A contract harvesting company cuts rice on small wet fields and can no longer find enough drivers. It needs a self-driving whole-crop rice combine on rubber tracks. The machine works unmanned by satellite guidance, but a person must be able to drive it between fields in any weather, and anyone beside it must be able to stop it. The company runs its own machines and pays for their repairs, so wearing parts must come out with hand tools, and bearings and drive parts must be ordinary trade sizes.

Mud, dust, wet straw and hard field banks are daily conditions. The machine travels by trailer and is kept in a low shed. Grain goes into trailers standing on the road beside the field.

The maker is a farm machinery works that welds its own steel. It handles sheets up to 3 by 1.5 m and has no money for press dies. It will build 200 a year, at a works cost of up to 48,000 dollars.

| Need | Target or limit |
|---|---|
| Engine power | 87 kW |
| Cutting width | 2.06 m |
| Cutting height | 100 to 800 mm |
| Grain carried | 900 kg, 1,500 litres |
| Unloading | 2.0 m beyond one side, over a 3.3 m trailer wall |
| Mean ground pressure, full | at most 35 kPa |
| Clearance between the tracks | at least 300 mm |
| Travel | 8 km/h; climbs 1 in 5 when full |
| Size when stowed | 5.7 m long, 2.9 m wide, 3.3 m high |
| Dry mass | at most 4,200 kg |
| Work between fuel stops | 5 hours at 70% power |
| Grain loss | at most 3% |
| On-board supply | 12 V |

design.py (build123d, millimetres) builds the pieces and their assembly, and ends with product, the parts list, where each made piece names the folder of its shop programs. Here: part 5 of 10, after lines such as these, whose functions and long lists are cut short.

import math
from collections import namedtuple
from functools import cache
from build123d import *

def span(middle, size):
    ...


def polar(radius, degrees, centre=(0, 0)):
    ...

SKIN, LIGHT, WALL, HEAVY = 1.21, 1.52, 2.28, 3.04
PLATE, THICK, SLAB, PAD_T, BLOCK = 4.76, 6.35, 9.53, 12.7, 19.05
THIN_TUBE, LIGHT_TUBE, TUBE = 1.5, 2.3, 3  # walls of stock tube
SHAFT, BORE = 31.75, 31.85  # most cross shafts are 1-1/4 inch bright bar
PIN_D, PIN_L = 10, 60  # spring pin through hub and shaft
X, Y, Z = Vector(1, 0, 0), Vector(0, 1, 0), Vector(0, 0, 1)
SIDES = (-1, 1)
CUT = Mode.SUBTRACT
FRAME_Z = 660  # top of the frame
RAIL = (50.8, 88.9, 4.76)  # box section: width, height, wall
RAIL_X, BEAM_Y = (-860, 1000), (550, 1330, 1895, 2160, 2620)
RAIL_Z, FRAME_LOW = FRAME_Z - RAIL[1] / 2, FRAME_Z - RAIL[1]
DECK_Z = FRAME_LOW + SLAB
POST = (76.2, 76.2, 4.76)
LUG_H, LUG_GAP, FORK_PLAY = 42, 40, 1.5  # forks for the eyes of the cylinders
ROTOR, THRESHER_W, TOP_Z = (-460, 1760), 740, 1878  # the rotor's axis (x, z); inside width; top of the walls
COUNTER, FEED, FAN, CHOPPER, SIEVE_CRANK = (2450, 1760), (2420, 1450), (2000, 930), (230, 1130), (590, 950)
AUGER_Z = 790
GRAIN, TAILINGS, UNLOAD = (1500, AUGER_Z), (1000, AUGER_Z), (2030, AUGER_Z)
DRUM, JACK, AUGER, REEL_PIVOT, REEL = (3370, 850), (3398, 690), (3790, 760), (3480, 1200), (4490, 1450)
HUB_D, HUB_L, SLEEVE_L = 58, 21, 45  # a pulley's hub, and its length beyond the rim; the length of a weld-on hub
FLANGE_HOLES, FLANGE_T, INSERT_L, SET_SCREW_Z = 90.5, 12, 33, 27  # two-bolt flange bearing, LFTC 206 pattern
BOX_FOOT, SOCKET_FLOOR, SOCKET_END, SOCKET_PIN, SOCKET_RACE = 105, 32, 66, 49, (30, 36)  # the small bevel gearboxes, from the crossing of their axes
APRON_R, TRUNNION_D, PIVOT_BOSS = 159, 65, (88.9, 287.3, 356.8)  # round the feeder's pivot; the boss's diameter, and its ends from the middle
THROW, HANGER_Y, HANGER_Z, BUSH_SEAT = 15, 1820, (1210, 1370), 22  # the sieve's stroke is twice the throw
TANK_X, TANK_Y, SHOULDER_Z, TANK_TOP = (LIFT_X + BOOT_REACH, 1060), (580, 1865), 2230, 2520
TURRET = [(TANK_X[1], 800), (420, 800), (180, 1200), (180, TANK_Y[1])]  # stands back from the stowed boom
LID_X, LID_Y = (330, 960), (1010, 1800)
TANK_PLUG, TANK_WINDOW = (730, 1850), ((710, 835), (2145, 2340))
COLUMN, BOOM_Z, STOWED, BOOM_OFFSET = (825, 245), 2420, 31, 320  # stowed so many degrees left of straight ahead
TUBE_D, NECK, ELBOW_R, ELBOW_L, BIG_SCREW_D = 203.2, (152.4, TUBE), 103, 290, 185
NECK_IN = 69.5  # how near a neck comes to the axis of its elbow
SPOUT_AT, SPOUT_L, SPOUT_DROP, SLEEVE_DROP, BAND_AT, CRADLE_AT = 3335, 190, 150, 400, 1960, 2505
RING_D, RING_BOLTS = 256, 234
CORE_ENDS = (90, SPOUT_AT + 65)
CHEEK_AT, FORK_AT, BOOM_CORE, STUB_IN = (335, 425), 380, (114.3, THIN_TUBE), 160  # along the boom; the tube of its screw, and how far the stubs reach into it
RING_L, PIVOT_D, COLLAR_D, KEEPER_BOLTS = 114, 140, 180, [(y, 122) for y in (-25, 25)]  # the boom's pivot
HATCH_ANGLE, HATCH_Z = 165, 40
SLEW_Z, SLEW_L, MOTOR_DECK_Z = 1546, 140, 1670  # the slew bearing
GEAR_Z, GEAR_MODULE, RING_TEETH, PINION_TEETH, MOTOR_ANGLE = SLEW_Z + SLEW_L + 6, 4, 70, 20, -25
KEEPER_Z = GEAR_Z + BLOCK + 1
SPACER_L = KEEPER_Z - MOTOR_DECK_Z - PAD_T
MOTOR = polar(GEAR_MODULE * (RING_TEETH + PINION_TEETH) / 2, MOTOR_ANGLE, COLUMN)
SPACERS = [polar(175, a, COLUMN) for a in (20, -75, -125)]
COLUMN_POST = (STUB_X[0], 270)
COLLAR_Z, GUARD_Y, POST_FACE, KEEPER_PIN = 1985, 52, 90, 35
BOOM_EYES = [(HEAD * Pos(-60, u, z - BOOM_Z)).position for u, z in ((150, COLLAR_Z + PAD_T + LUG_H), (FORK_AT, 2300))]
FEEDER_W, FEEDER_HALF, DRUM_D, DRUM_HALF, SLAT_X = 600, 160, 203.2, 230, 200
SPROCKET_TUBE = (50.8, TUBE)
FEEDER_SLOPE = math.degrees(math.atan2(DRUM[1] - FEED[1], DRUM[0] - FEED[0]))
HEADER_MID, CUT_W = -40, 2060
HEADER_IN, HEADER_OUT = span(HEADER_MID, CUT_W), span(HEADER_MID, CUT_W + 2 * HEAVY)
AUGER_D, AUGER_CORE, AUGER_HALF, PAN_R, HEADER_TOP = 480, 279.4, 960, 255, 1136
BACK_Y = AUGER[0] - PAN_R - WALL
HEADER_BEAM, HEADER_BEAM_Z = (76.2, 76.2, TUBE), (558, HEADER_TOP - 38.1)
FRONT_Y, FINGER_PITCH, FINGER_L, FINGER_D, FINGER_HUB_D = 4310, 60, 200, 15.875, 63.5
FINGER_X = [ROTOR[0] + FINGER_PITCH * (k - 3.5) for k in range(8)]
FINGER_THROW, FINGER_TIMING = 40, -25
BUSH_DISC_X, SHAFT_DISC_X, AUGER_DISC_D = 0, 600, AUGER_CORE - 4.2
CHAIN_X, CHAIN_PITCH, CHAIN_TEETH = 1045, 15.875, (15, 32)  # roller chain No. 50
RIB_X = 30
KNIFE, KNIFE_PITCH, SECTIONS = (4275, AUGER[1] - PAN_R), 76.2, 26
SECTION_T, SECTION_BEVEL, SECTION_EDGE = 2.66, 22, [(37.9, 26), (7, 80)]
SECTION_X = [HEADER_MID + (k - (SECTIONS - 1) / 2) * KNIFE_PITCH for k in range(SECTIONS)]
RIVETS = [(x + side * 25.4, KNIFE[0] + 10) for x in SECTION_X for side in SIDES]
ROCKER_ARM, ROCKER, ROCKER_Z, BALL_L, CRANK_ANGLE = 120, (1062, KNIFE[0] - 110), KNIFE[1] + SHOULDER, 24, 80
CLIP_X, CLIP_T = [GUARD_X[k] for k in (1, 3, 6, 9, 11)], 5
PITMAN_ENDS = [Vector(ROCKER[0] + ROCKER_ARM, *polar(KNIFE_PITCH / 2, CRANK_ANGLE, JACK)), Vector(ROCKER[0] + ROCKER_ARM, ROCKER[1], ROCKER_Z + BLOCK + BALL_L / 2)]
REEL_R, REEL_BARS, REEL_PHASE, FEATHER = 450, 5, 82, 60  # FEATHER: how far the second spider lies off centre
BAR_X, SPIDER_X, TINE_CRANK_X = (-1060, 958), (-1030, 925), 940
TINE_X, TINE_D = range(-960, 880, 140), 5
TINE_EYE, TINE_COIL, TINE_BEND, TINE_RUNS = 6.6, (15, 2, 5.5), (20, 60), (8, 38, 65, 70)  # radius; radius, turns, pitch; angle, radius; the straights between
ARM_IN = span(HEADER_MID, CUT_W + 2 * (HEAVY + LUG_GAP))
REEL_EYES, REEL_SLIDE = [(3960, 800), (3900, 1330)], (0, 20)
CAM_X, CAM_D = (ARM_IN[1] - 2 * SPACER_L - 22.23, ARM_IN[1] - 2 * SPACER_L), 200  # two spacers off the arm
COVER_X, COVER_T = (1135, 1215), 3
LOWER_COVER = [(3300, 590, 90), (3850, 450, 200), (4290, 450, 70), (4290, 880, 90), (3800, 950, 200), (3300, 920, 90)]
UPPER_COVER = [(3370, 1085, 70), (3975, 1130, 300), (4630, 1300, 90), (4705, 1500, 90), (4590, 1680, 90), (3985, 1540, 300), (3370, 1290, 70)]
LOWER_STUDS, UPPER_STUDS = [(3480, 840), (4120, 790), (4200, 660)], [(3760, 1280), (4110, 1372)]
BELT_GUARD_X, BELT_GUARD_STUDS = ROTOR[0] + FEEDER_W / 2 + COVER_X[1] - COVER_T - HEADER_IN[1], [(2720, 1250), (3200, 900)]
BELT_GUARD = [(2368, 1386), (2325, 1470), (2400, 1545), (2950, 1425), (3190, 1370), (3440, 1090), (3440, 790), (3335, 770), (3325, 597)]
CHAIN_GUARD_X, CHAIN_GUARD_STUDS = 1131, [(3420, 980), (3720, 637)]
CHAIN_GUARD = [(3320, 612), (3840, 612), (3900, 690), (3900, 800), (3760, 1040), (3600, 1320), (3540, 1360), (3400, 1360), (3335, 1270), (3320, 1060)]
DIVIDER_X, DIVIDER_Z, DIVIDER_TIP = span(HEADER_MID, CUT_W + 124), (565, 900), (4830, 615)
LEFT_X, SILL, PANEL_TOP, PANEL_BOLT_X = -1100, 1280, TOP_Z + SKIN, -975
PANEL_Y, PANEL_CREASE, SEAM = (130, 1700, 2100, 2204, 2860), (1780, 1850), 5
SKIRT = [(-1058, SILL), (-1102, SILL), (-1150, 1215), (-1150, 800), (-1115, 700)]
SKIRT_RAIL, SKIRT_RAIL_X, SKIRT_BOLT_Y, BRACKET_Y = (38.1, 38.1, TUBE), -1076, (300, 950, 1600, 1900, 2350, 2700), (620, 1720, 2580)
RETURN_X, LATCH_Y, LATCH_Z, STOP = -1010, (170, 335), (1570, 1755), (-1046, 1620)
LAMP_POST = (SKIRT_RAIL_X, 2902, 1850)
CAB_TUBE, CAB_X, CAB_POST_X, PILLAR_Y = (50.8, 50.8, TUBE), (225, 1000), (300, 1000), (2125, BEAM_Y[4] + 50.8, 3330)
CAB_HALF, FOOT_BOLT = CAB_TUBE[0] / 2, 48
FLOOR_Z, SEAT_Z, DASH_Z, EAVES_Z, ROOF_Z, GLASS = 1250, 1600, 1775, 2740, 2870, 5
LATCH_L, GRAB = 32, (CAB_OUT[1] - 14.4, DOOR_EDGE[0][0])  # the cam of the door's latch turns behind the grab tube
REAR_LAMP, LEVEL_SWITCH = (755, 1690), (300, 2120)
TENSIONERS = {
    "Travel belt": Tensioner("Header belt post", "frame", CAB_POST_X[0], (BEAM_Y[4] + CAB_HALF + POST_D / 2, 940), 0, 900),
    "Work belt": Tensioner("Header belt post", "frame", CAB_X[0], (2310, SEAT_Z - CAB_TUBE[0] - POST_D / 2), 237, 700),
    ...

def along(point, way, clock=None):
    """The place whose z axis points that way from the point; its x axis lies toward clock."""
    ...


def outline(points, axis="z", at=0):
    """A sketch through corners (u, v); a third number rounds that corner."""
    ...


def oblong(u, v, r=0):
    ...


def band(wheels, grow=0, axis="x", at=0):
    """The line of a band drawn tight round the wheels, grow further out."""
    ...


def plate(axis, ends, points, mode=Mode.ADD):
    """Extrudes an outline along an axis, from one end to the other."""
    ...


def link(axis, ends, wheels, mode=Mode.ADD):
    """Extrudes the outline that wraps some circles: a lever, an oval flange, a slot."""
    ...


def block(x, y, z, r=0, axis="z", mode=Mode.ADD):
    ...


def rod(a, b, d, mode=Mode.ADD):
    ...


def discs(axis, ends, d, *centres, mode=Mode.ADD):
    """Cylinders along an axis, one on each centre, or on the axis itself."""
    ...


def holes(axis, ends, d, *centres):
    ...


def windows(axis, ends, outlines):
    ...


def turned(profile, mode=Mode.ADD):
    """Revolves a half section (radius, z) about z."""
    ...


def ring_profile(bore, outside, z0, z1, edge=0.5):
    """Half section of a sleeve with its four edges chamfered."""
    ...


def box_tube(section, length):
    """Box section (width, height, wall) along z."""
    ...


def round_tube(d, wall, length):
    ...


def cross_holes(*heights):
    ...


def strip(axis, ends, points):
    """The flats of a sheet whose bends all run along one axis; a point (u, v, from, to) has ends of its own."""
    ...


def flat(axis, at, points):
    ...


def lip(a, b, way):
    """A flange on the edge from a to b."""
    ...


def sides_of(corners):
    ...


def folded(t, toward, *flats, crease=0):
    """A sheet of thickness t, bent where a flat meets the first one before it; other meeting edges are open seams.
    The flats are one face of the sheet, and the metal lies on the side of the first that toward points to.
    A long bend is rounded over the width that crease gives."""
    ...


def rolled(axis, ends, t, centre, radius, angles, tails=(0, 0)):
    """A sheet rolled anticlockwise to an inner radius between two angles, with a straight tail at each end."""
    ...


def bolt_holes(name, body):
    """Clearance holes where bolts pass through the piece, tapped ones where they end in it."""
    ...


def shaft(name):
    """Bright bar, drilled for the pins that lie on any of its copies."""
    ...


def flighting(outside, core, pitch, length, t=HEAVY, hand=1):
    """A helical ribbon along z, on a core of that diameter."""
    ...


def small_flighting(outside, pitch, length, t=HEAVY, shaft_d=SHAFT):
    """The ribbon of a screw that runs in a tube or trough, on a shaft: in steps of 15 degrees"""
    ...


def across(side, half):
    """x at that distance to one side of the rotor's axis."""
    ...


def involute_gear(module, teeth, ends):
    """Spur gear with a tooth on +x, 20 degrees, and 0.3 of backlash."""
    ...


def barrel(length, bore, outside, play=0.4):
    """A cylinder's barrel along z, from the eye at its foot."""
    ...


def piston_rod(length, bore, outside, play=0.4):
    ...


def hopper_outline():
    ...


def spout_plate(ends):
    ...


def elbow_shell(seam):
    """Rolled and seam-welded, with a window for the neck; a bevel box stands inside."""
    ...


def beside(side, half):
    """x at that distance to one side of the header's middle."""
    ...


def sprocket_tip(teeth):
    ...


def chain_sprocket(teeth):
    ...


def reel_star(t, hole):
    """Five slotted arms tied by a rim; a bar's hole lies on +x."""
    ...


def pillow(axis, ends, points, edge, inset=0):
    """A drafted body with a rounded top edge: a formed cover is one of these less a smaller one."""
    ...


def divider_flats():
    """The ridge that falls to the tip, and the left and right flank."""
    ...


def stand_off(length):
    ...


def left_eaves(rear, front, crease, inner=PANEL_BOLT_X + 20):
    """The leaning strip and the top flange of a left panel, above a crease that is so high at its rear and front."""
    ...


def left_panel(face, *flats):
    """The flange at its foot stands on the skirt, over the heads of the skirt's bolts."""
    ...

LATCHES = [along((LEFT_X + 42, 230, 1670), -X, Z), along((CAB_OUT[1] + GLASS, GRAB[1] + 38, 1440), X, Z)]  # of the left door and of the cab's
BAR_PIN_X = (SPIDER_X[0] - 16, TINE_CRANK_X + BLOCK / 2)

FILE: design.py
@cache
def make_tank_front():
    with BuildPart() as piece:
        right, left = hopper_outline()
        face = flat("y", TANK_Y[1], [*right, (TANK_X[1], TANK_TOP), (TURRET[-1][0], TANK_TOP), (TURRET[-1][0], SHOULDER_Z + WALL), (TANK_X[0], SHOULDER_Z + WALL), *left])
        folded(WALL, Y, face)
        holes("y", span(TANK_Y[1], 10), 38, (COLUMN[0], AUGER_Z))
        holes("y", span(TANK_Y[1], 10), 30.5, LEVEL_SWITCH)
        block(TANK_WINDOW[0], span(TANK_Y[1], 10), TANK_WINDOW[1], 15, "y", CUT)
        bolt_holes("Tank front", piece.part)
    return piece.part


@cache
def make_leg_foot():
    """Under the legs of cab and tank, and under the tank's two ends."""
    with BuildPart() as piece:
        block((-FOOT_BOLT - 20, CAB_HALF + 2), span(0, 66), (0, SLAB), 4)
        bolt_holes("Leg foot", piece.part)
    return piece.part


@cache
def make_tank_turret():
    with BuildPart() as piece:
        folded(WALL, Y, *strip("z", (SHOULDER_Z + WALL, TANK_TOP), [(TANK_X[1] - WALL, TURRET[0][1]), *TURRET[1:]]))
        holes("y", span(TURRET[0][1], 10), 6, (TANK_X[1] - WALL, TANK_TOP))
    return piece.part


@cache
def make_tank_lid():
    with BuildPart() as piece:
        pan = flat("z", TANK_TOP + WALL, [p[:2] for p in oblong(LID_X, LID_Y)])
        folded(LIGHT, Z, pan, *(lip(a, b, Z * 45) for a, b in sides_of(pan)))
        bolt_holes("Tank lid", piece.part)
    return piece.part


@cache
def make_tank_window():
    with BuildPart() as piece:
        (left, right), (low, high) = TANK_WINDOW
        block((left - 15, right + 15), (TANK_Y[1] + WALL, TANK_Y[1] + WALL + GLASS), (low - 15, high + 15), 30, "y")
    return piece.part


@cache
def make_gearbox_post():
    """Stands on a cross beam, in front of the bevel box at the tank's front."""
    with BuildPart() as piece:
        plate("y", (UNLOAD[0] + BOX_FOOT, UNLOAD[0] + BOX_FOOT + SLAB), [(COLUMN[0] - 70, FRAME_Z), (COLUMN[0] + 70, FRAME_Z), (COLUMN[0] + 40, AUGER_Z + 70, 15), (COLUMN[0] - 40, AUGER_Z + 70, 15)])
        bolt_holes("Gearbox post", piece.part)
    return piece.part


@cache
def make_bearing_post():
    with BuildPart() as piece:
        plate("x", (POST_FACE - PAD_T, POST_FACE), [(BEAM_Y[2] - 15, FRAME_Z), (BEAM_Y[3] + 15, FRAME_Z), (UNLOAD[0] + 70, AUGER_Z + 45, 25), (UNLOAD[0] - 70, AUGER_Z + 45, 25)])
        holes("x", (POST_FACE - PAD_T, POST_FACE), 38, UNLOAD)
        bolt_holes("Bearing post", piece.part)
    return piece.part


@cache
def make_unloader_shaft():
    with BuildPart() as piece:
        shaft("Unloader shaft")
    return piece.part


@cache
def make_floor_screw_shaft():
    with BuildPart() as piece:
        shaft("Floor screw shaft")
    return piece.part


@cache
def make_elbow_shell():
    with BuildPart() as piece:
        elbow_shell(-180)
    return piece.part


@cache
def make_hatch_shell():
    with BuildPart() as piece:
        elbow_shell(-90)
        plate("z", span(HATCH_Z, 100), [(0, 0), polar(200, HATCH_ANGLE - 35), polar(200, HATCH_ANGLE + 35)], CUT)
        bolt_holes("Hatch shell", piece.part)
    return piece.part


@cache
def make_elbow_cap():
    with BuildPart() as piece:
        discs("z", (-BOX_FOOT - THICK, -BOX_FOOT), 2 * ELBOW_R + 4)
        bolt_holes("Elbow cap", piece.part)
    return piece.part


@cache
def make_elbow_hatch():
    with BuildPart() as piece:
        rolled("z", span(0, 140), LIGHT, (0, 0), ELBOW_R + HEAVY + 0.02, (-85, 85))
        bolt_holes("Elbow hatch", piece.part)
    return piece.part


@cache
def make_tube_flange():
    with BuildPart() as piece:
        round_tube(RING_D, (RING_D - 194) / 2, THICK)
        bolt_holes("Tube flange", piece.part)
    return piece.part


@cache
def make_column_foot():
    with BuildPart() as piece:
        round_tube(TUBE_D, TUBE, AUGER_Z - BOX_FOOT - DECK_Z - 2 * THICK)
    return piece.part


@cache
def make_floor_neck():
    with BuildPart() as piece:
        round_tube(*NECK, TANK_Y[0] - COLUMN[1] - NECK_IN - 0.5)
    return piece.part


@cache
def make_lower_column():
    with BuildPart() as piece:
        round_tube(TUBE_D, TUBE, SLEW_Z - AUGER_Z - ELBOW_L - 3 * THICK)
    return piece.part


@cache
def make_slew_housing():
    with BuildPart() as piece:
        turned(ring_profile(216, 236, 0, SLEW_L, 1))
    return piece.part


@cache
def make_slew_bush():
    """Packed with grease: the upper column turns in it, and its gear rests on the collar."""
    with BuildPart() as piece:
        turned([(101.9, 4), (107, 4), (108.04, 5), (108.04, SLEW_L), (120, SLEW_L), (120, SLEW_L + 6), (102.9, SLEW_L + 6), (101.9, SLEW_L + 5)])
    return piece.part


@cache
def make_column_post():
    with BuildPart() as piece:
        box_tube(POST, MOTOR_DECK_Z - PAD_T - DECK_Z)
    return piece.part


@cache
def make_motor_deck():
    with BuildPart() as piece:
        link("z", (MOTOR_DECK_Z, MOTOR_DECK_Z + PAD_T), [(*COLUMN_POST, 48), (*SPACERS[2], 17), (*SPACERS[1], 17), (*MOTOR, 55), (*SPACERS[0], 17), (*COLUMN, 145)])
        holes("z", (MOTOR_DECK_Z, MOTOR_DECK_Z + PAD_T), 236.3, COLUMN)
        holes("z", (MOTOR_DECK_Z, MOTOR_DECK_Z + PAD_T), 64, MOTOR)
        bolt_holes("Motor deck", piece.part)
    return piece.part


@cache
def make_keeper_spacer():
    with BuildPart() as piece:
        round_tube(19.05, 4, SPACER_L)
        bolt_holes("Keeper spacer", piece.part)
    return piece.part


@cache
def make_gear_keeper():
    """Lies over the gear ring, so that the column can't lift, and carries the motor."""
    with BuildPart() as piece:
        link("z", (KEEPER_Z, KEEPER_Z + SLAB), [(*SPACERS[2], 17), (*SPACERS[1], 17), (*MOTOR, 72), (*SPACERS[0], 17)])
        holes("z", (KEEPER_Z, KEEPER_Z + SLAB), TUBE_D + 16, COLUMN)
        holes("z", (KEEPER_Z, KEEPER_Z + SLAB), 38, MOTOR)
        bolt_holes("Gear keeper", piece.part)
    return piece.part


@cache
def make_slew_motor():
    with BuildPart() as piece:
        link("z", (0, 10), [(0, -58, 10), (0, 0, 45), (0, 58, 10), (0, 0, 45)])
        holes("z", (0, 10), BORE)
        turned([(BORE / 2, 0), (44, 0), (44, 95), (40, 95), (40, 205), (32, 205), (32, 238, 6), (0, 238), (0, 50), (BORE / 2, 50)])
        bolt_holes("Slew motor", piece.part)
    return piece.part


@cache
def make_slew_motor_shaft():
    with BuildPart() as piece:
        discs("z", (0, KEEPER_Z + SLAB + 49.9 - GEAR_Z + SLEEVE_L), SHAFT)
        cross_holes(SLEEVE_L / 2)
    return piece.part


@cache
def make_slew_pinion():
    with BuildPart() as piece:
        involute_gear(GEAR_MODULE, PINION_TEETH, (0, BLOCK))
        holes("z", (0, BLOCK), SHAFT + 0.4)
    return piece.part


@cache
def make_slew_gear():
    with BuildPart() as piece:
        involute_gear(GEAR_MODULE, RING_TEETH, (0, BLOCK))
        holes("z", (0, BLOCK), TUBE_D + 0.3)
    return piece.part


@cache
def make_slew_guard():
    with BuildPart() as piece:
        top = KEEPER_Z + SLAB + LIGHT
        face = flat("y", GUARD_Y, [(500, 1330), (1075, 1330), (1075, top), (500, top)])
        folded(LIGHT, Y, face, lip(face[1], face[2], Y * 70), lip(face[3], face[0], Y * 190), lip((742, GUARD_Y, top), (845, GUARD_Y, top), Y * 70))
        bolt_holes("Slew guard", piece.part)
    return piece.part


@cache
def make_upper_column():
    with BuildPart() as piece:
        round_tube(TUBE_D, PLATE, BOOM_Z - ELBOW_L - THICK - SLEW_Z - 5)
    return piece.part


@cache
def make_cylinder_collar():
    with BuildPart() as piece:
        link("z", (0, PAD_T), [(0, 0, 125), (-25, 180, 15), (-95, 180, 15)])
        holes("z", (0, PAD_T), TUBE_D + 0.3)
    return piece.part


@cache
def make_hose_arm():
    with BuildPart() as piece:
        box_tube(RAIL, 250)
    return piece.part


@cache
def make_pivot_ring():
    with BuildPart() as piece:
        turned(ring_profile(PIVOT_D + 0.2, NECK[0], 0, RING_L))
    return piece.part


@cache
def make_pivot_flange():
    with BuildPart() as piece:
        link("z", (-PAD_T, 0), [(0, 0, COLLAR_D / 2 + 4), *((y, z, 16) for y, z in KEEPER_BOLTS[::-1]), (0, 0, COLLAR_D / 2 + 4), *((y, -z, 16) for y, z in KEEPER_BOLTS)])
        holes("z", (-PAD_T, 0), NECK[0] + 0.3)
        bolt_holes("Pivot flange", piece.part)
    return piece.part


@cache
def make_collar_keeper():
    with BuildPart() as piece:
        (y, z), ends = KEEPER_BOLTS[1], (SPACER_L, SPACER_L + THICK)
        plate("z", ends, [(-y - 3, 66), (y + 3, 66), (y + 16, 100), (y + 16, z + 16, 12), (-y - 16, z + 16, 12), (-y - 16, 100)])
        holes("z", ends, NECK[0] + 10)
        bolt_holes("Collar keeper", piece.part)
    return piece.part


@cache
def make_pivot_sleeve():
    """Turns in the greased pivot ring; two keepers lie behind its collar."""
    with BuildPart() as piece:
        shoulder, r = BOOM_OFFSET - 2 * NECK_IN - RING_L - 0.3, PIVOT_D / 2
        back = shoulder - SPACER_L + 0.6
        turned([(63, 0), (NECK[0] / 2, 0), (NECK[0] / 2, back), (COLLAR_D / 2, back), (COLLAR_D / 2, shoulder), (r, shoulder), (r, 150), (r - 1, 151), (63, 151)])
    return piece.part


@cache
def make_column_screw_shaft():
    with BuildPart() as piece:
        shaft("Column screw shaft")
    return piece.part


@cache
def make_column_flighting():
    with BuildPart() as piece:
        small_flighting(BIG_SCREW_D, 160, 1440, WALL)
    return piece.part


@cache
def make_stub_shaft():
    """The shaft of the elbow's screw, both ends of the boom's, and the inner end of the fingers' crank."""
    with BuildPart() as piece:
        shaft("Stub shaft")
    return piece.part


@cache
def make_elbow_flighting():
    with BuildPart() as piece:
        small_flighting(120, 160, 160)
    return piece.part


@cache
def make_boom_screw_shaft():
    """A tube, so that it spans the boom without a hanger: it sags 0.6, and whirls at 1,350 rpm."""
    with BuildPart() as piece:
        round_tube(*BOOM_CORE, CORE_ENDS[1] - CORE_ENDS[0])
    return piece.part


@cache
def make_boom_core_plug():
    with BuildPart() as piece:
        round_tube(BOOM_CORE[0] - 2 * BOOM_CORE[1] - 0.3, (BOOM_CORE[0] - 2 * BOOM_CORE[1] - SHAFT - 0.6) / 2, PLATE)
    return piece.part


@cache
def make_boom_flighting():
    with BuildPart() as piece:
        small_flighting(BIG_SCREW_D, 160, 3200, WALL, BOOM_CORE[0])
    return piece.part


@cache
def make_boom_tube():
    with BuildPart() as piece:
        round_tube(TUBE_D, THIN_TUBE, SPOUT_AT - SPOUT_L / 2 - ELBOW_L - 2 * THICK)
    return piece.part

@cache
def make_boom_band():
    with BuildPart() as piece:
        round_tube(TUBE_D + 22, 10.85, HEAVY)
    return piece.part


@cache
def make_boom_cheek():
    """Two of these and the fork plate reach across to the cylinder."""
    with BuildPart() as piece:
        foot, r, tip = BOOM_EYES[1].Z + LUG_H + SLAB - BOOM_Z, TUBE_D / 2 + 23, BOOM_OFFSET - 15
        discs("y", span(0, PAD_T), 2 * r)
        plate("y", span(0, PAD_T), [(0, foot), (tip, foot), (tip, foot + 45), polar(r, 70), (0, 0)])
        holes("y", span(0, PAD_T), TUBE_D + 2 * HEAVY + 0.6)
    return piece.part


@cache
def make_boom_sleeve():
    """Spreads the cheeks' load over the thin tube."""
    with BuildPart() as piece:
        rolled("y", (CHEEK_AT[0] - 15, CHEEK_AT[1] + 55), HEAVY, (0, 0), TUBE_D / 2 + 0.1, (-89.8, 269.8))
    return piece.part


@cache
def make_fork_plate():
    with BuildPart() as piece:
        block((-150, 45), span(0, CHEEK_AT[1] - CHEEK_AT[0] + 24), (0, SLAB), 6)
    return piece.part


@cache
def make_spout_hood():
    with BuildPart() as piece:
        rolled("y", span(0, SPOUT_L - 2 * HEAVY), LIGHT, (0, 0), TUBE_D / 2 + 3, (0, 180), (SPOUT_DROP, SPOUT_DROP))
    return piece.part


@cache
def make_spout_back():
    with BuildPart() as piece:
        spout_plate((0, HEAVY))
        holes("y", (0, HEAVY), TUBE_D - 8)
        bolt_holes("Spout back", piece.part)
    return piece.part


@cache
def make_spout_end():
    with BuildPart() as piece:
        spout_plate((-HEAVY, 0))
        holes("y", (-HEAVY, 0), 38)
        bolt_holes("Spout end", piece.part)
    return piece.part


@cache
def make_spout_sleeve():
    with BuildPart() as piece:
        block(span(0, TUBE_D + 16), span(0, SPOUT_L + 4), (-SLEEVE_DROP, 30 - SPOUT_DROP), 2)
        block(span(0, TUBE_D + 12), span(0, SPOUT_L), (-SLEEVE_DROP, 30 - SPOUT_DROP), mode=CUT)
        bolt_holes("Spout sleeve", piece.part)
    return piece.part


@cache
def make_sleeve_band():
    with BuildPart() as piece:
        block(span(0, TUBE_D + 18.4), span(0, SPOUT_L + 6.4), (4 - SPOUT_DROP, 28 - SPOUT_DROP), 3.2)
        block(span(0, TUBE_D + 16), span(0, SPOUT_L + 4), (4 - SPOUT_DROP, 28 - SPOUT_DROP), 2, mode=CUT)
        bolt_holes("Sleeve band", piece.part)
    return piece.part


@cache
def make_elbow_stub():
    with BuildPart() as piece:
        discs("z", (0, 112), 63.5)  # leaves a socket room at the bolts beside it
    return piece.part


@cache
def make_cradle_post():
    with BuildPart() as piece:
        box_tube(CAB_TUBE, BOOM_Z - TUBE_D / 2 - 0.3 - PLATE - 1930)
        bolt_holes("Cradle post", piece.part)
    return piece.part


@cache
def make_cradle():
    with BuildPart() as piece:
        rolled("y", span(0, 80), PLATE, (0, 0), TUBE_D / 2 + 0.3, (215, 325), (95, 95))
    return piece.part


@cache
def make_cradle_gusset():
    with BuildPart() as piece:
        r = TUBE_D / 2 + 0.3 + PLATE
        plate("y", span(-34.7, PLATE), [(-28, -200), (28, -200), polar(r + 8, 320), polar(r - 8, 320), polar(r - 8, 220), polar(r + 8, 220)])
        holes("y", (-38, 0), 2 * r)
    return piece.part


@cache
def make_cylinder_lug():
    with BuildPart() as piece:
        link("z", span(0, SLAB), [(1, -31, 1), (LUG_H, 0, 30), (1, 31, 1)])
        holes("z", span(0, SLAB), SHAFT + 0.3, (LUG_H, 0))
    return piece.part


@cache
def make_cylinder_pin():
    with BuildPart() as piece:
        discs("z", span(0, 100), SHAFT)
        cross_holes(-KEEPER_PIN, KEEPER_PIN)
    return piece.part


@cache
def make_boom_cylinder():
    with BuildPart() as piece:
        barrel(315, SHAFT + 0.2, 40, FORK_PLAY)
    return piece.part


@cache
def make_boom_cylinder_rod():
    with BuildPart() as piece:
        piston_rod(305, SHAFT + 0.2, 40, FORK_PLAY)
    return piece.part


# ---- Pieces: header ----


@cache
def make_feeder_side():
    with BuildPart() as piece:
        plate("x", span(0, HEAVY), [*(polar(FEEDER_HALF + 6, FEEDER_SLOPE + 90 + 30 * k, FEED) for k in range(7)), (3440, 597), (BACK_Y, 597), (BACK_Y, 950)])
        holes("x", span(0, HEAVY), PIVOT_BOSS[0] + 0.4, FEED)
        for rise, r in ((0, 19), (-FLANGE_HOLES / 2, 5.5), (FLANGE_HOLES / 2, 5.5)):  # the drum's bearings slide 20 to tighten the slat chain
            link("x", span(0, HEAVY), [(DRUM[0] + run, DRUM[1] + rise, r) for run in (-10, 10)], CUT)
        bolt_holes("Feeder side", piece.part)
    return piece.part


@cache
def make_feeder_doubler():
    with BuildPart() as piece:
        round_tube(180, (180 - PIVOT_BOSS[0] - 0.4) / 2, PAD_T)
    return piece.part


@cache
def make_pivot_boss():
    with BuildPart() as piece:
        d, length, r = PIVOT_BOSS[0], PIVOT_BOSS[2] - PIVOT_BOSS[1], TRUNNION_D / 2 + 0.02
        turned([(20, 0), (d / 2, 0), (d / 2, length - 3), (39, length - 3), (39, length), (r + 0.5, length), (r, length - 1), (r, length - 36), (20, length - 36)])
    return piece.part


@cache
def make_feeder_floor():
    """Runs 13 under the slats from end to end."""
    with BuildPart() as piece:
        folded(HEAVY, -Z, *strip("x", span(ROTOR[0], FEEDER_W), [polar(APRON_R - 4, 181, FEED), (3452, 608), (BACK_Y + 35, 608)]))
    return piece.part


@cache
def make_feeder_apron():
    """Rolled about the pivot, so that the inlet's seal bears on it at every height of the header."""
    with BuildPart() as piece:
        rolled("x", span(ROTOR[0], FEEDER_W), LIGHT, FEED, APRON_R, (182, 220))
    return piece.part


@cache
def make_feeder_lid():
    with BuildPart() as piece:
        block(span(0, FEEDER_W), (0, 1200), (FEEDER_HALF - 6, FEEDER_HALF - 6 + WALL))
    return piece.part


@cache
def make_feeder_shaft():
    """Drives the slat chain and the header; the feeder swings round it on trunnions."""
    with BuildPart() as piece:
        shaft("Feeder shaft")
    return piece.part


@cache
def make_small_sprocket():
    with BuildPart() as piece:
        chain_sprocket(CHAIN_TEETH[0])
    return piece.part


@cache
def make_sprocket_tube():
    """Welded between the slat chain's sprockets, teeth in line, so that one pin drives both and the shaft is whole on the side of its belt."""
    with BuildPart() as piece:
        round_tube(*SPROCKET_TUBE, 2 * SLAT_X - THICK)
    return piece.part


@cache
def make_large_sprocket():
    with BuildPart() as piece:
        chain_sprocket(CHAIN_TEETH[1])
    return piece.part


@cache
def make_drum_shaft():
    with BuildPart() as piece:
        shaft("Drum shaft")
    return piece.part


@cache
def make_feeder_drum():
    with BuildPart() as piece:
        round_tube(DRUM_D, TUBE, 2 * DRUM_HALF)
    return piece.part


@cache
def make_drum_disc():
    with BuildPart() as piece:
        round_tube(DRUM_D - 2, (DRUM_D - SHAFT - 2.4) / 2, PLATE)
    return piece.part


@cache
def make_slat_chain():
    """Each strand is drawn as a plain band on the tips of the teeth"""
    with BuildPart() as piece:
        wheels = [(*FEED, sprocket_tip(CHAIN_TEETH[0]) + 0.1), (*DRUM, DRUM_D / 2 + 0.05)]
        for side in SIDES:
            link("x", span(across(side, SLAT_X), 20), [(y, z, r + 12) for y, z, r in wheels])
            link("x", span(across(side, SLAT_X), 20), wheels, CUT)
        line = band(wheels, 12, "x", ROTOR[0])
        slat = Solid.extrude(outline([(-14, 3), (14, 3), (14, -24), (10, -24), (10, -1), (-14, -1)], "z", -260), Z * 520)
        add([along(line @ (k / 12), X, line % (k / 12)) * slat for k in range(12)])
    return piece.part


@cache
def make_header_pan():
    """Back wall, auger trough and floor in one sheet, with the feeder's mouth."""
    with BuildPart() as piece:
        rolled("x", HEADER_IN, WALL, AUGER, PAN_R, (180, 270), (HEADER_TOP - AUGER[1], KNIFE[0] - 43 - AUGER[0]))
        plate("x", span(ROTOR[0], FEEDER_W + 2), [AUGER, polar(400, 219, AUGER), (3400, 930), (AUGER[0], 930)], CUT)
    return piece.part


@cache
def make_header_beam():
    with BuildPart() as piece:
        box_tube(HEADER_BEAM, CUT_W)
    return piece.part


@cache
def make_header_cheek():
    """Welded between the beams; the feeder's side is bolted to it."""
    with BuildPart() as piece:
        block(span(0, SLAB), (BACK_Y - HEADER_BEAM[0], BACK_Y), (HEADER_BEAM_Z[0] + HEADER_BEAM[1] / 2, HEADER_BEAM_Z[1] - HEADER_BEAM[1] / 2))
        bolt_holes("Header cheek", piece.part)
    return piece.part


@cache
def make_knife_beam():
    """Keeps the cutter bar straight."""
    with BuildPart() as piece:
        box_tube(SKIRT_RAIL, CUT_W)
    return piece.part


@cache
def make_header_end():
    with BuildPart() as piece:
        plate("x", (0, HEAVY), [(3345, 600, 30), (3459, 512, 20), (3700, 490, 50), (KNIFE[0] - 115, 460, 10), (KNIFE[0] - 55, 460, 10), (KNIFE[0] - 1, 490), (KNIFE[0] - 1, 545), (FRONT_Y, 545), (FRONT_Y, 900), (4000, 1040, 100), (3620, 1150, 40),
                                (3545, 1265, 40), (3415, 1265, 40), (3345, 760, 50)])
        holes("x", (0, HEAVY), 38, AUGER, REEL_PIVOT, JACK)
        bolt_holes("Header end", piece.part)
    return piece.part


@cache
def make_header_rib():
    """Ties the two beams beside the feeder, and carries the jack shaft's inner bearing."""
    with BuildPart() as piece:
        rear, (low, high) = BACK_Y - HEADER_BEAM[0], (HEADER_BEAM_Z[0] + HEADER_BEAM[1] / 2, HEADER_BEAM_Z[1] - HEADER_BEAM[1] / 2)
        plate("x", (RIB_X, RIB_X + PAD_T), [(rear, low - 50), (rear, low), (BACK_Y, low), (BACK_Y, high), (rear, high), (3350, 770, 30), (3350, 610, 30)])
        holes("x", (RIB_X, RIB_X + PAD_T), 38, JACK)
        bolt_holes("Header rib", piece.part)
    return piece.part


@cache
def make_cutter_bar():
    with BuildPart() as piece:
        block(HEADER_IN, (KNIFE[0] - 60, KNIFE[0]), (KNIFE[1], KNIFE[1] + THICK))
        bolt_holes("Cutter bar", piece.part)
    return piece.part


@cache
def make_knife_guard():
    with BuildPart() as piece:
        for x in span(0, KNIFE_PITCH):
            ledger, slot = THICK - 0.15, THICK + SECTION_T + 0.5
            plate("x", span(x, 24), [(-10, -9), (10, -15), (70, -10), (135, 6), (135, 10), (80, 17), (45, 14), (45, slot), (84, slot), (84, ledger), (19.7, ledger), (19.7, -4), (0, -4), (0, 0), (-10, 0)])
            windows("z", (-20, 20), [[(x + side * 12, 50), (x + side * 2, 136), (x + side * 13, 136)] for side in SIDES])
        block(span(0, 2 * KNIFE_PITCH - 12), (-38, -2), (-9, 0), 8)
        bolt_holes("Knife guard", piece.part)
    return piece.part


@cache
def make_knife_clip():
    """Holds the sections down on the guards, with 0.3 of play."""
    with BuildPart() as piece:
        low = THICK + SECTION_T + 0.3
        block(span(0, KNIFE_PITCH + 30), (-34, -6), (THICK, THICK + CLIP_T), 6)
        plate("x", span(0, 34), [(-12, THICK), (-3, THICK), (2, low + 4), (18, low + 4), (24, low), (40, low), (40, low + 4), (20, low + 9), (-2, low + 9)])
        bolt_holes("Knife clip", piece.part)
    return piece.part


@cache
def make_knife_back():
    """The strip under the sections; a roller on the rocker's pin runs in the slot of its head, which is induction-hardened."""
    with BuildPart() as piece:
        y, ends = KNIFE[0], (KNIFE[1], KNIFE[1] + THICK)
        block((SECTION_X[0] - 37, ROCKER[0]), (y + 0.3, y + 19.4), ends)
        block(span(ROCKER[0], 46), (y - 24, y + 36), ends, 8)
        link("z", ends, [(ROCKER[0], y + run, 11.12) for run in (0, 12)], CUT)
        holes("z", ends, 5.1, *RIVETS)
    return piece.part


@cache
def make_knife_section():
    with BuildPart() as piece:
        half = [(SECTION_EDGE[0][0], 0.3), *SECTION_EDGE]
        plate("z", (0, SECTION_T), half + [(-x, y) for x, y in reversed(half)])
        holes("z", (0, SECTION_T), 5.1, (-25.4, 10), (25.4, 10))
        for side in SIDES:  # the serrations are left undrawn
            a, b = (Vector(side * x, y, 0.4) for x, y in SECTION_EDGE)
            inward = Z.cross(b - a).normalized() * side
            split(bisect_by=Plane(a, z_dir=Z - inward * math.tan(math.radians(SECTION_BEVEL))), keep=Keep.BOTTOM)
    return piece.part


@cache
def make_knife_rivet():
    with BuildPart() as piece:
        grip = THICK + SECTION_T
        turned([(0, 3), (2.6, 2.4), (4.37, 0), (2.5, 0), (2.5, -grip), (4.37, -grip), (2.6, -grip - 2.4), (0, -grip - 3)])
    return piece.part


@cache
def make_rocker_bracket():
    with BuildPart() as piece:
        plate("z", (ROCKER_Z - 0.15 - PAD_T, ROCKER_Z - 0.15), [(HEADER_OUT[1], ROCKER[1] - 70), (ROCKER[0] + 25, ROCKER[1] - 25, 15), (ROCKER[0] + 25, ROCKER[1] + 25, 15), (HEADER_OUT[1], ROCKER[1] + 50)])
        bolt_holes("Rocker bracket", piece.part)
    return piece.part


@cache
def make_knife_roller():
    with BuildPart() as piece:
        round_tube(BUSH_SEAT, 3, SLAB)
    return piece.part


@cache
def make_knife_rocker():
    with BuildPart() as piece:
        link("z", (0, BLOCK), [(0, 0, 24), (ROCKER_ARM, 0, 17), (0, ROCKER_ARM, 17)])
        holes("z", (0, BLOCK), BUSH_SEAT)
        bolt_holes("Knife rocker", piece.part)
    return piece.part


@cache
def make_knife_crank():
    with BuildPart() as piece:
        link("z", (0, PAD_T), [(-8, 0, 44), (KNIFE_PITCH / 2, 0, 20)])
        bolt_holes("Knife crank", piece.part)
    return piece.part


@cache
def make_pitman():
    with BuildPart() as piece:
        length = (PITMAN_ENDS[1] - PITMAN_ENDS[0]).length
        discs("z", (34, length - 34), 16)
        discs("z", (0, length), 11)
        discs("x", span(0, 12), 34)
        discs("y", span(0, 12), 34, (0, length))
        with Locations((0, 0, 0), (0, 0, length)):
            Sphere(12.05, mode=CUT)
    return piece.part


@cache
def make_pitman_ball():
    with BuildPart() as piece:
        Sphere(12)
        discs("z", span(0, BALL_L), 16)
        bolt_holes("Pitman ball", piece.part)
    return piece.part


@cache
def make_jack_shaft():
    with BuildPart() as piece:
        shaft("Jack shaft")
    return piece.part


@cache
def make_auger_chain():
    with BuildPart() as piece:
        wheels = [(*c, sprocket_tip(teeth) + 0.1) for c, teeth in zip((JACK, AUGER), CHAIN_TEETH)]
        link("x", span(CHAIN_X, 16), [(y, z, r + 5) for y, z, r in wheels])
        link("x", span(CHAIN_X, 16), [(y, z, r - 9) for y, z, r in wheels], CUT)
        link("x", span(CHAIN_X, 9.4), wheels, CUT)  # the way of the teeth; the rollers are left undrawn
    return piece.part


@cache
def make_cross_auger_shaft():
    with BuildPart() as piece:
        shaft("Cross auger shaft")
    return piece.part


@cache
def make_cross_auger_drum():
    with BuildPart() as piece:
        round_tube(AUGER_CORE, 1.9, 2 * AUGER_HALF)
        for k, x in enumerate(FINGER_X):
            rod(*((*polar(r, 90 * k), x - beside(-1, AUGER_HALF)) for r in (AUGER_CORE / 2 - 10, AUGER_CORE)), 25, CUT)
        bolt_holes("Cross auger drum", piece.part)
    return piece.part


@cache
def make_cross_auger_disc():
    """Three are welded into the drum; the fourth is bolted on its left end, with the bearing on which it turns round the crank's axle."""
    with BuildPart() as piece:
        round_tube(AUGER_DISC_D, (AUGER_DISC_D - 40.2) / 2, PLATE)
        bolt_holes("Cross auger disc", piece.part)
    return piece.part


@cache
def make_drum_ring():
    with BuildPart() as piece:
        round_tube(AUGER_DISC_D, 30, SLAB)
        bolt_holes("Drum ring", piece.part)
    return piece.part


@cache
def make_crank_axle():
    with BuildPart() as piece:
        shaft("Crank axle")
    return piece.part


@cache
def make_finger_crank():
    with BuildPart() as piece:
        shaft("Finger crank")
    return piece.part


@cache
def make_crank_web():
    with BuildPart() as piece:
        link("z", span(0, BLOCK), [(0, 0, 29), (FINGER_THROW, 0, 29)])
        holes("z", span(0, BLOCK), SHAFT + 0.3, (0, 0), (FINGER_THROW, 0))
        holes("y", span(0, 80), PIN_D, (FINGER_THROW, 0))
    return piece.part


@cache
def make_crank_holder():
    """Keeps the fingers' crank from turning."""
    with BuildPart() as piece:
        link("z", (0, PAD_T), [(0, -FLANGE_HOLES / 2, 16), (0, 0, 36), (0, FLANGE_HOLES / 2, 16), (0, 0, 36)])
        holes("z", (0, PAD_T), SHAFT + 0.4)
        bolt_holes("Crank holder", piece.part)
    return piece.part


@cache
def make_finger_hub():
    with BuildPart() as piece:
        turned(ring_profile(SHAFT + 0.2, FINGER_HUB_D, 0.15 - FINGER_PITCH / 2, FINGER_PITCH / 2 - 0.15))
        bolt_holes("Finger hub", piece.part)
    return piece.part


@cache
def make_left_flight():
    with BuildPart() as piece:
        flighting(AUGER_D, AUGER_CORE, 400, 260)
    return piece.part


@cache
def make_right_flight():
    with BuildPart() as piece:
        flighting(AUGER_D, AUGER_CORE, 400, 1100, hand=-1)
    return piece.part


@cache
def make_auger_finger():
    """Screwed into its hub through the guide, with thread locker."""
    with BuildPart() as piece:
        root, r = FINGER_HUB_D / 2 - 14, FINGER_D / 2
        turned([(0, root), (5, root), (6, root + 1), (6, root + 22), (r, root + 24), (r, FINGER_L), (0, FINGER_L)])
    return piece.part


@cache
def make_finger_guide():
    """The slot lets the finger lean as it slides."""
    with BuildPart() as piece:
        block(span(0, 84), span(0, 36), (0, THICK), 8)
        link("z", (0, THICK), [(0, y, FINGER_D / 2 + 0.1) for y in (-1.2, 1.2)], CUT)
        bolt_holes("Finger guide", piece.part)
    return piece.part


@cache
def make_divider_seat():
    """One is welded to the header's end, and one into the divider."""
    with BuildPart() as piece:
        block(span(0, 124), (0, PLATE), DIVIDER_Z, 5, "y")
        bolt_holes("Divider seat", piece.part)
    return piece.part


@cache
def make_divider():
    with BuildPart() as piece:
        folded(LIGHT, Z, *divider_flats()[:2])
    return piece.part


@cache
def make_divider_flank():
    with BuildPart() as piece:
        folded(LIGHT, X, divider_flats()[2])
    return piece.part


@cache
def make_reel_arm():
    """The reel's bearing slides in the slot to tighten its belt."""
    with BuildPart() as piece:
        y, z = REEL
        link("x", (0, PAD_T), [(*REEL_PIVOT, 62), (y + REEL_SLIDE[1] + 5, z, 62), (REEL_EYES[1][0], REEL_EYES[1][1] + 30, 40)])
        holes("x", (0, PAD_T), 38, REEL_PIVOT)
        link("x", (0, PAD_T), [(y + run, z, 17) for run in REEL_SLIDE], CUT)
        link("x", (0, PAD_T), [(y + run + side * FLANGE_HOLES / 2, z, 5.5) for run, side in zip(REEL_SLIDE, SIDES)], CUT)
        bolt_holes("Reel arm", piece.part)
    return piece.part


@cache
def make_arm_tube():
    with BuildPart() as piece:
        round_tube(63.5, TUBE, ARM_IN[1] - ARM_IN[0])
    return piece.part


@cache
def make_reel_cylinder():
    with BuildPart() as piece:
        barrel(380, 16.1, 36)
    return piece.part


@cache
def make_reel_cylinder_rod():
    with BuildPart() as piece:
        piston_rod(368, 16.1, 36)
    return piece.part


@cache
def make_reel_shaft():
    """One carries the reel; the other drives it."""
    with BuildPart() as piece:
        shaft("Reel shaft")
    return piece.part


@cache
def make_reel_spider():
    with BuildPart() as piece:
        reel_star(PLATE, 40.2)
        holes("z", (0, PLATE), SHAFT + 0.4)
    return piece.part


@cache
def make_feathering_spider():
    """Turns on the cam, off the reel's centre, and so keeps the tines pointing down."""
    with BuildPart() as piece:
        reel_star(SLAB, 16.3)
        holes("z", (0, SLAB), CAM_D + 0.6)
    return piece.part


@cache
def make_reel_cam():
    with BuildPart() as piece:
        discs("x", CAM_X, CAM_D, (REEL[0], REEL[1] - FEATHER))
        holes("x", CAM_X, 36, REEL)
        bolt_holes("Reel cam", piece.part)
    return piece.part


@cache
def make_tine_bar():
    with BuildPart() as piece:
        round_tube(SHAFT, LIGHT_TUBE, BAR_X[1] - BAR_X[0])
        holes("y", span(0, 50), PIN_D, *((0, x - BAR_X[0]) for x in BAR_PIN_X))
        bolt_holes("Tine bar", piece.part)
    return piece.part


@cache
def make_tine():
    """Spring wire: an eye for its bolt, two coils under the bar, and the leg."""
    with BuildPart() as piece:
        (tail, neck, upper, lower), (r, turns, pitch), (angle, knee) = TINE_RUNS, TINE_COIL, TINE_BEND
        with BuildLine() as path:
            Line((-TINE_EYE, 0, -tail), (-TINE_EYE, 0, 0))
            ThreePointArc((-TINE_EYE, 0, 0), (0, 0, TINE_EYE), (TINE_EYE, 0, 0))
            Line((TINE_EYE, 0, 0), (TINE_EYE, 0, -neck))
        sweep(Face(Wire.make_circle(TINE_D / 2, Plane((-TINE_EYE, 0, -tail)))), path.wire())
        shift = TINE_EYE + turns * pitch
        with BuildLine() as path:
            leg = Line((shift, 0, -neck), (shift, 0, -neck - upper))
            bend = TangentArc(leg @ 1, leg @ 1 + Vector(0, *polar(knee, -angle, (-knee, 0))), tangent=-Z)
            Line(bend @ 1, bend @ 1 + (bend % 1) * lower)
        sweep(Face(Wire.make_circle(TINE_D / 2, Plane((shift, 0, -neck)))), path.wire())
        ring = oblong(span(r, TINE_D + 0.1), (TINE_EYE - TINE_D / 2 - 0.05, shift + TINE_D / 2 + 0.05), 2)  # the coils are drawn as a plain ring
        add(along((0, -r, -neck), X) * Solid.revolve(outline(ring, "y"), 360, Axis.Z))
    return piece.part


@cache
def make_bar_bush():
    """Its bead snaps through the spider."""
    with BuildPart() as piece:
        turned([(16.1, 0), (24, 0), (24, 10), (20, 10), (20, 15), (20.45, 15), (20.45, 16), (19.4, 20), (16.1, 20)])
    return piece.part


@cache
def make_tine_crank():
    with BuildPart() as piece:
        link("z", (0, BLOCK), [(0, 0, 29), (FEATHER, 0, 17)])
        holes("z", (0, BLOCK), SHAFT + 0.3)
        holes("y", span(0, 80), PIN_D, (0, BAR_PIN_X[1] - TINE_CRANK_X))
        bolt_holes("Tine crank", piece.part)
    return piece.part


@cache
def make_long_stand_off():
    with BuildPart() as piece:
        stand_off(COVER_X[1] - COVER_T - HEADER_OUT[1])
        bolt_holes("Long stand-off", piece.part)
    return piece.part


@cache
def make_arm_stand_off():
    with BuildPart() as piece:
        stand_off(COVER_X[1] - COVER_T - ARM_IN[1] - PAD_T)
        bolt_holes("Arm stand-off", piece.part)
    return piece.part


@cache
def make_header_drive_cover():
    with BuildPart() as piece:
        add(pillow("x", COVER_X, LOWER_COVER, 28))
        add(pillow("x", COVER_X, LOWER_COVER, 28, COVER_T), mode=CUT)
        bolt_holes("Header drive cover", piece.part)
    return piece.part


@cache
def make_reel_drive_cover():
    with BuildPart() as piece:
        add(pillow("x", COVER_X, UPPER_COVER, 28))
        add(pillow("x", COVER_X, UPPER_COVER, 28, COVER_T), mode=CUT)
        bolt_holes("Reel drive cover", piece.part)
    return piece.part


@cache
def make_belt_guard():
    """Its lips reach the feeder's side, but stop short of the thresher's wall and the nose cover."""
    with BuildPart() as piece:
        face, short, deep = flat("x", BELT_GUARD_X, BELT_GUARD), X * -105, X * -210
        edges, step = sides_of(face), face[0] + (face[-1] - face[0]) * 0.3
        folded(LIGHT, X, face, *(lip(a, b, way) for (a, b), way in zip(edges, (short, short, short, deep, deep))), [face[-1], face[0], face[0] + short, step + short, step + deep, face[-1] + deep])
        bolt_holes("Belt guard", piece.part)
    return piece.part


@cache
def make_chain_guard():
    """Closes the room between the header's end and the two covers; its short lips leave room for the reel's arm and the cab."""
    with BuildPart() as piece:
        face = flat("x", CHAIN_GUARD_X, CHAIN_GUARD)
        edges = [(a + (b - a).normalized() * 4, b - (b - a).normalized() * 4) for a, b in sides_of([Vector(p) for p in face])]
        folded(SKIN, X, face, *(lip(a, b, X * (-48 if k in (4, 5) else -80 if k in (7, 8) else HEADER_OUT[1] + 2 - CHAIN_GUARD_X)) for k, (a, b) in enumerate(edges)))
        holes("x", span(CHAIN_GUARD_X, 10), 76, AUGER, REEL_PIVOT)
        holes("x", span(CHAIN_GUARD_X, 10), 122, JACK)
        holes("x", span(CHAIN_GUARD_X, 10), 30, LOWER_STUDS[0], TENSIONERS["First reel belt"].pivot)
        bolt_holes("Chain guard", piece.part)
    return piece.part


@cache
def make_header_cylinder():
    with BuildPart() as piece:
        barrel(505, SHAFT + 0.2, 63, FORK_PLAY)
    return piece.part


@cache
def make_header_cylinder_rod():
    with BuildPart() as piece:
        piston_rod(500, SHAFT + 0.2, 63, FORK_PLAY)
    return piece.part


# ---- Pieces: covers and cab ----


@cache
def make_skirt_rail():
    with BuildPart() as piece:
        box_tube(SKIRT_RAIL, LAMP_POST[1] + 22 - PANEL_Y[0] - 10)
        bolt_holes("Skirt rail", piece.part)
    return piece.part


@cache
def make_skirt_bracket():
    """Reaches round under the pulleys."""
    with BuildPart() as piece:
        inner, (outer, edge), top = RAIL_X[0] - RAIL[0] / 2, span(SKIRT_RAIL_X, 44), SILL - LIGHT - SKIRT_RAIL[1]
        face = flat("y", 0, [(inner, FRAME_LOW + 5), (inner, FRAME_Z - 12), (edge + 35, FRAME_Z - 12), (edge, FRAME_Z + 25), (edge, top), (outer, top), (outer, FRAME_Z - 20), (outer + 65, FRAME_LOW + 5)])
        folded(PLATE, Y, face, lip(face[0], face[1], Y * 52))
        bolt_holes("Skirt bracket", piece.part)
    return piece.part


@cache
def make_left_skirt():
    with BuildPart() as piece:
        rear, front, corner = PANEL_Y[0], PANEL_Y[-1] + 20, SKIRT[1][0]
        tail = [(x, rear + max(corner - x, 0), z) for x, z in SKIRT]  # the rear corner is cut off at 45 degrees
        side = [[a, (a[0], front, a[2]), (b[0], front, b[2]), b] for a, b in zip(tail, tail[1:])]
        foot = (corner, rear, SKIRT[-1][1])
        folded(LIGHT, X, side[2], side[3], side[1], [*tail[1:], foot], side[0], [tail[1], foot, (RETURN_X, rear, foot[2]), (RETURN_X, rear, SILL)], crease=6)
        bolt_holes("Left skirt", piece.part)
    return piece.part


@cache
def make_left_door():
    with BuildPart() as piece:
        rear, front = PANEL_Y[:2]
        lean, top = left_eaves(rear, front, PANEL_CREASE, RETURN_X)
        left_panel([(rear, SILL), (front, SILL), (front, PANEL_CREASE[1]), (rear, PANEL_CREASE[0])], lean, top, [(LEFT_X, rear, SILL), lean[0], top[0], (RETURN_X, rear, PANEL_TOP), (RETURN_X, rear, SILL)])
        block(span(LEFT_X, 10), LATCH_Y, LATCH_Z, 14, "x", CUT)
        holes("y", span(rear, 10), 22.5, STOP)
        windows("z", span(SILL, 6), [oblong((SKIRT_RAIL_X, RETURN_X), span(y, 16)) for y in SKIRT_BOLT_Y if y < front])
    return piece.part


@cache
def make_latch_cup():
    with BuildPart() as piece:
        back = flat("x", LEFT_X + 42, [p[:2] for p in oblong((LATCH_Y[0] - 2, LATCH_Y[1] + 2), (LATCH_Z[0] - 2, LATCH_Z[1] + 2))])
        folded(SKIN, X, back, *(lip(a, b, X * (SKIN - 42)) for a, b in sides_of(back)))
        holes("x", span(LEFT_X + 42, 10), 22.5, tuple(LATCHES[0].position)[1:])
    return piece.part


@cache
def make_door_handle():
    with BuildPart() as piece:
        discs("z", (6.1, 34), 20)
        discs("z", (-LATCH_L - 0.2, 6.1), 16)
        block(span(0, 11), span(0, 11), (-LATCH_L - HEAVY, 0))
        link("z", (24, 36), [(0, 0, 12), (-38, 29, 7)])
        link("z", (24, 36), [(0, 0, 11), (60, -8, 7)])
        bolt_holes("Door handle", piece.part)
    return piece.part


@cache
def make_latch_body():
    with BuildPart() as piece:
        turned([(8.03, -LATCH_L), (11, -LATCH_L), (11, 0), (15, 0), (14, 6), (8.03, 6)])
    return piece.part


@cache
def make_latch_cam():
    """Its tail works the latch from inside."""
    with BuildPart() as piece:
        ends = (-LATCH_L - 0.2 - HEAVY, -LATCH_L - 0.2)
        link("z", ends, [(0, -70, 9), (0, 0, 14), (0, 36, 11), (0, 0, 14)])
        block(span(0, 11.2), span(0, 11.2), ends, mode=CUT)
    return piece.part
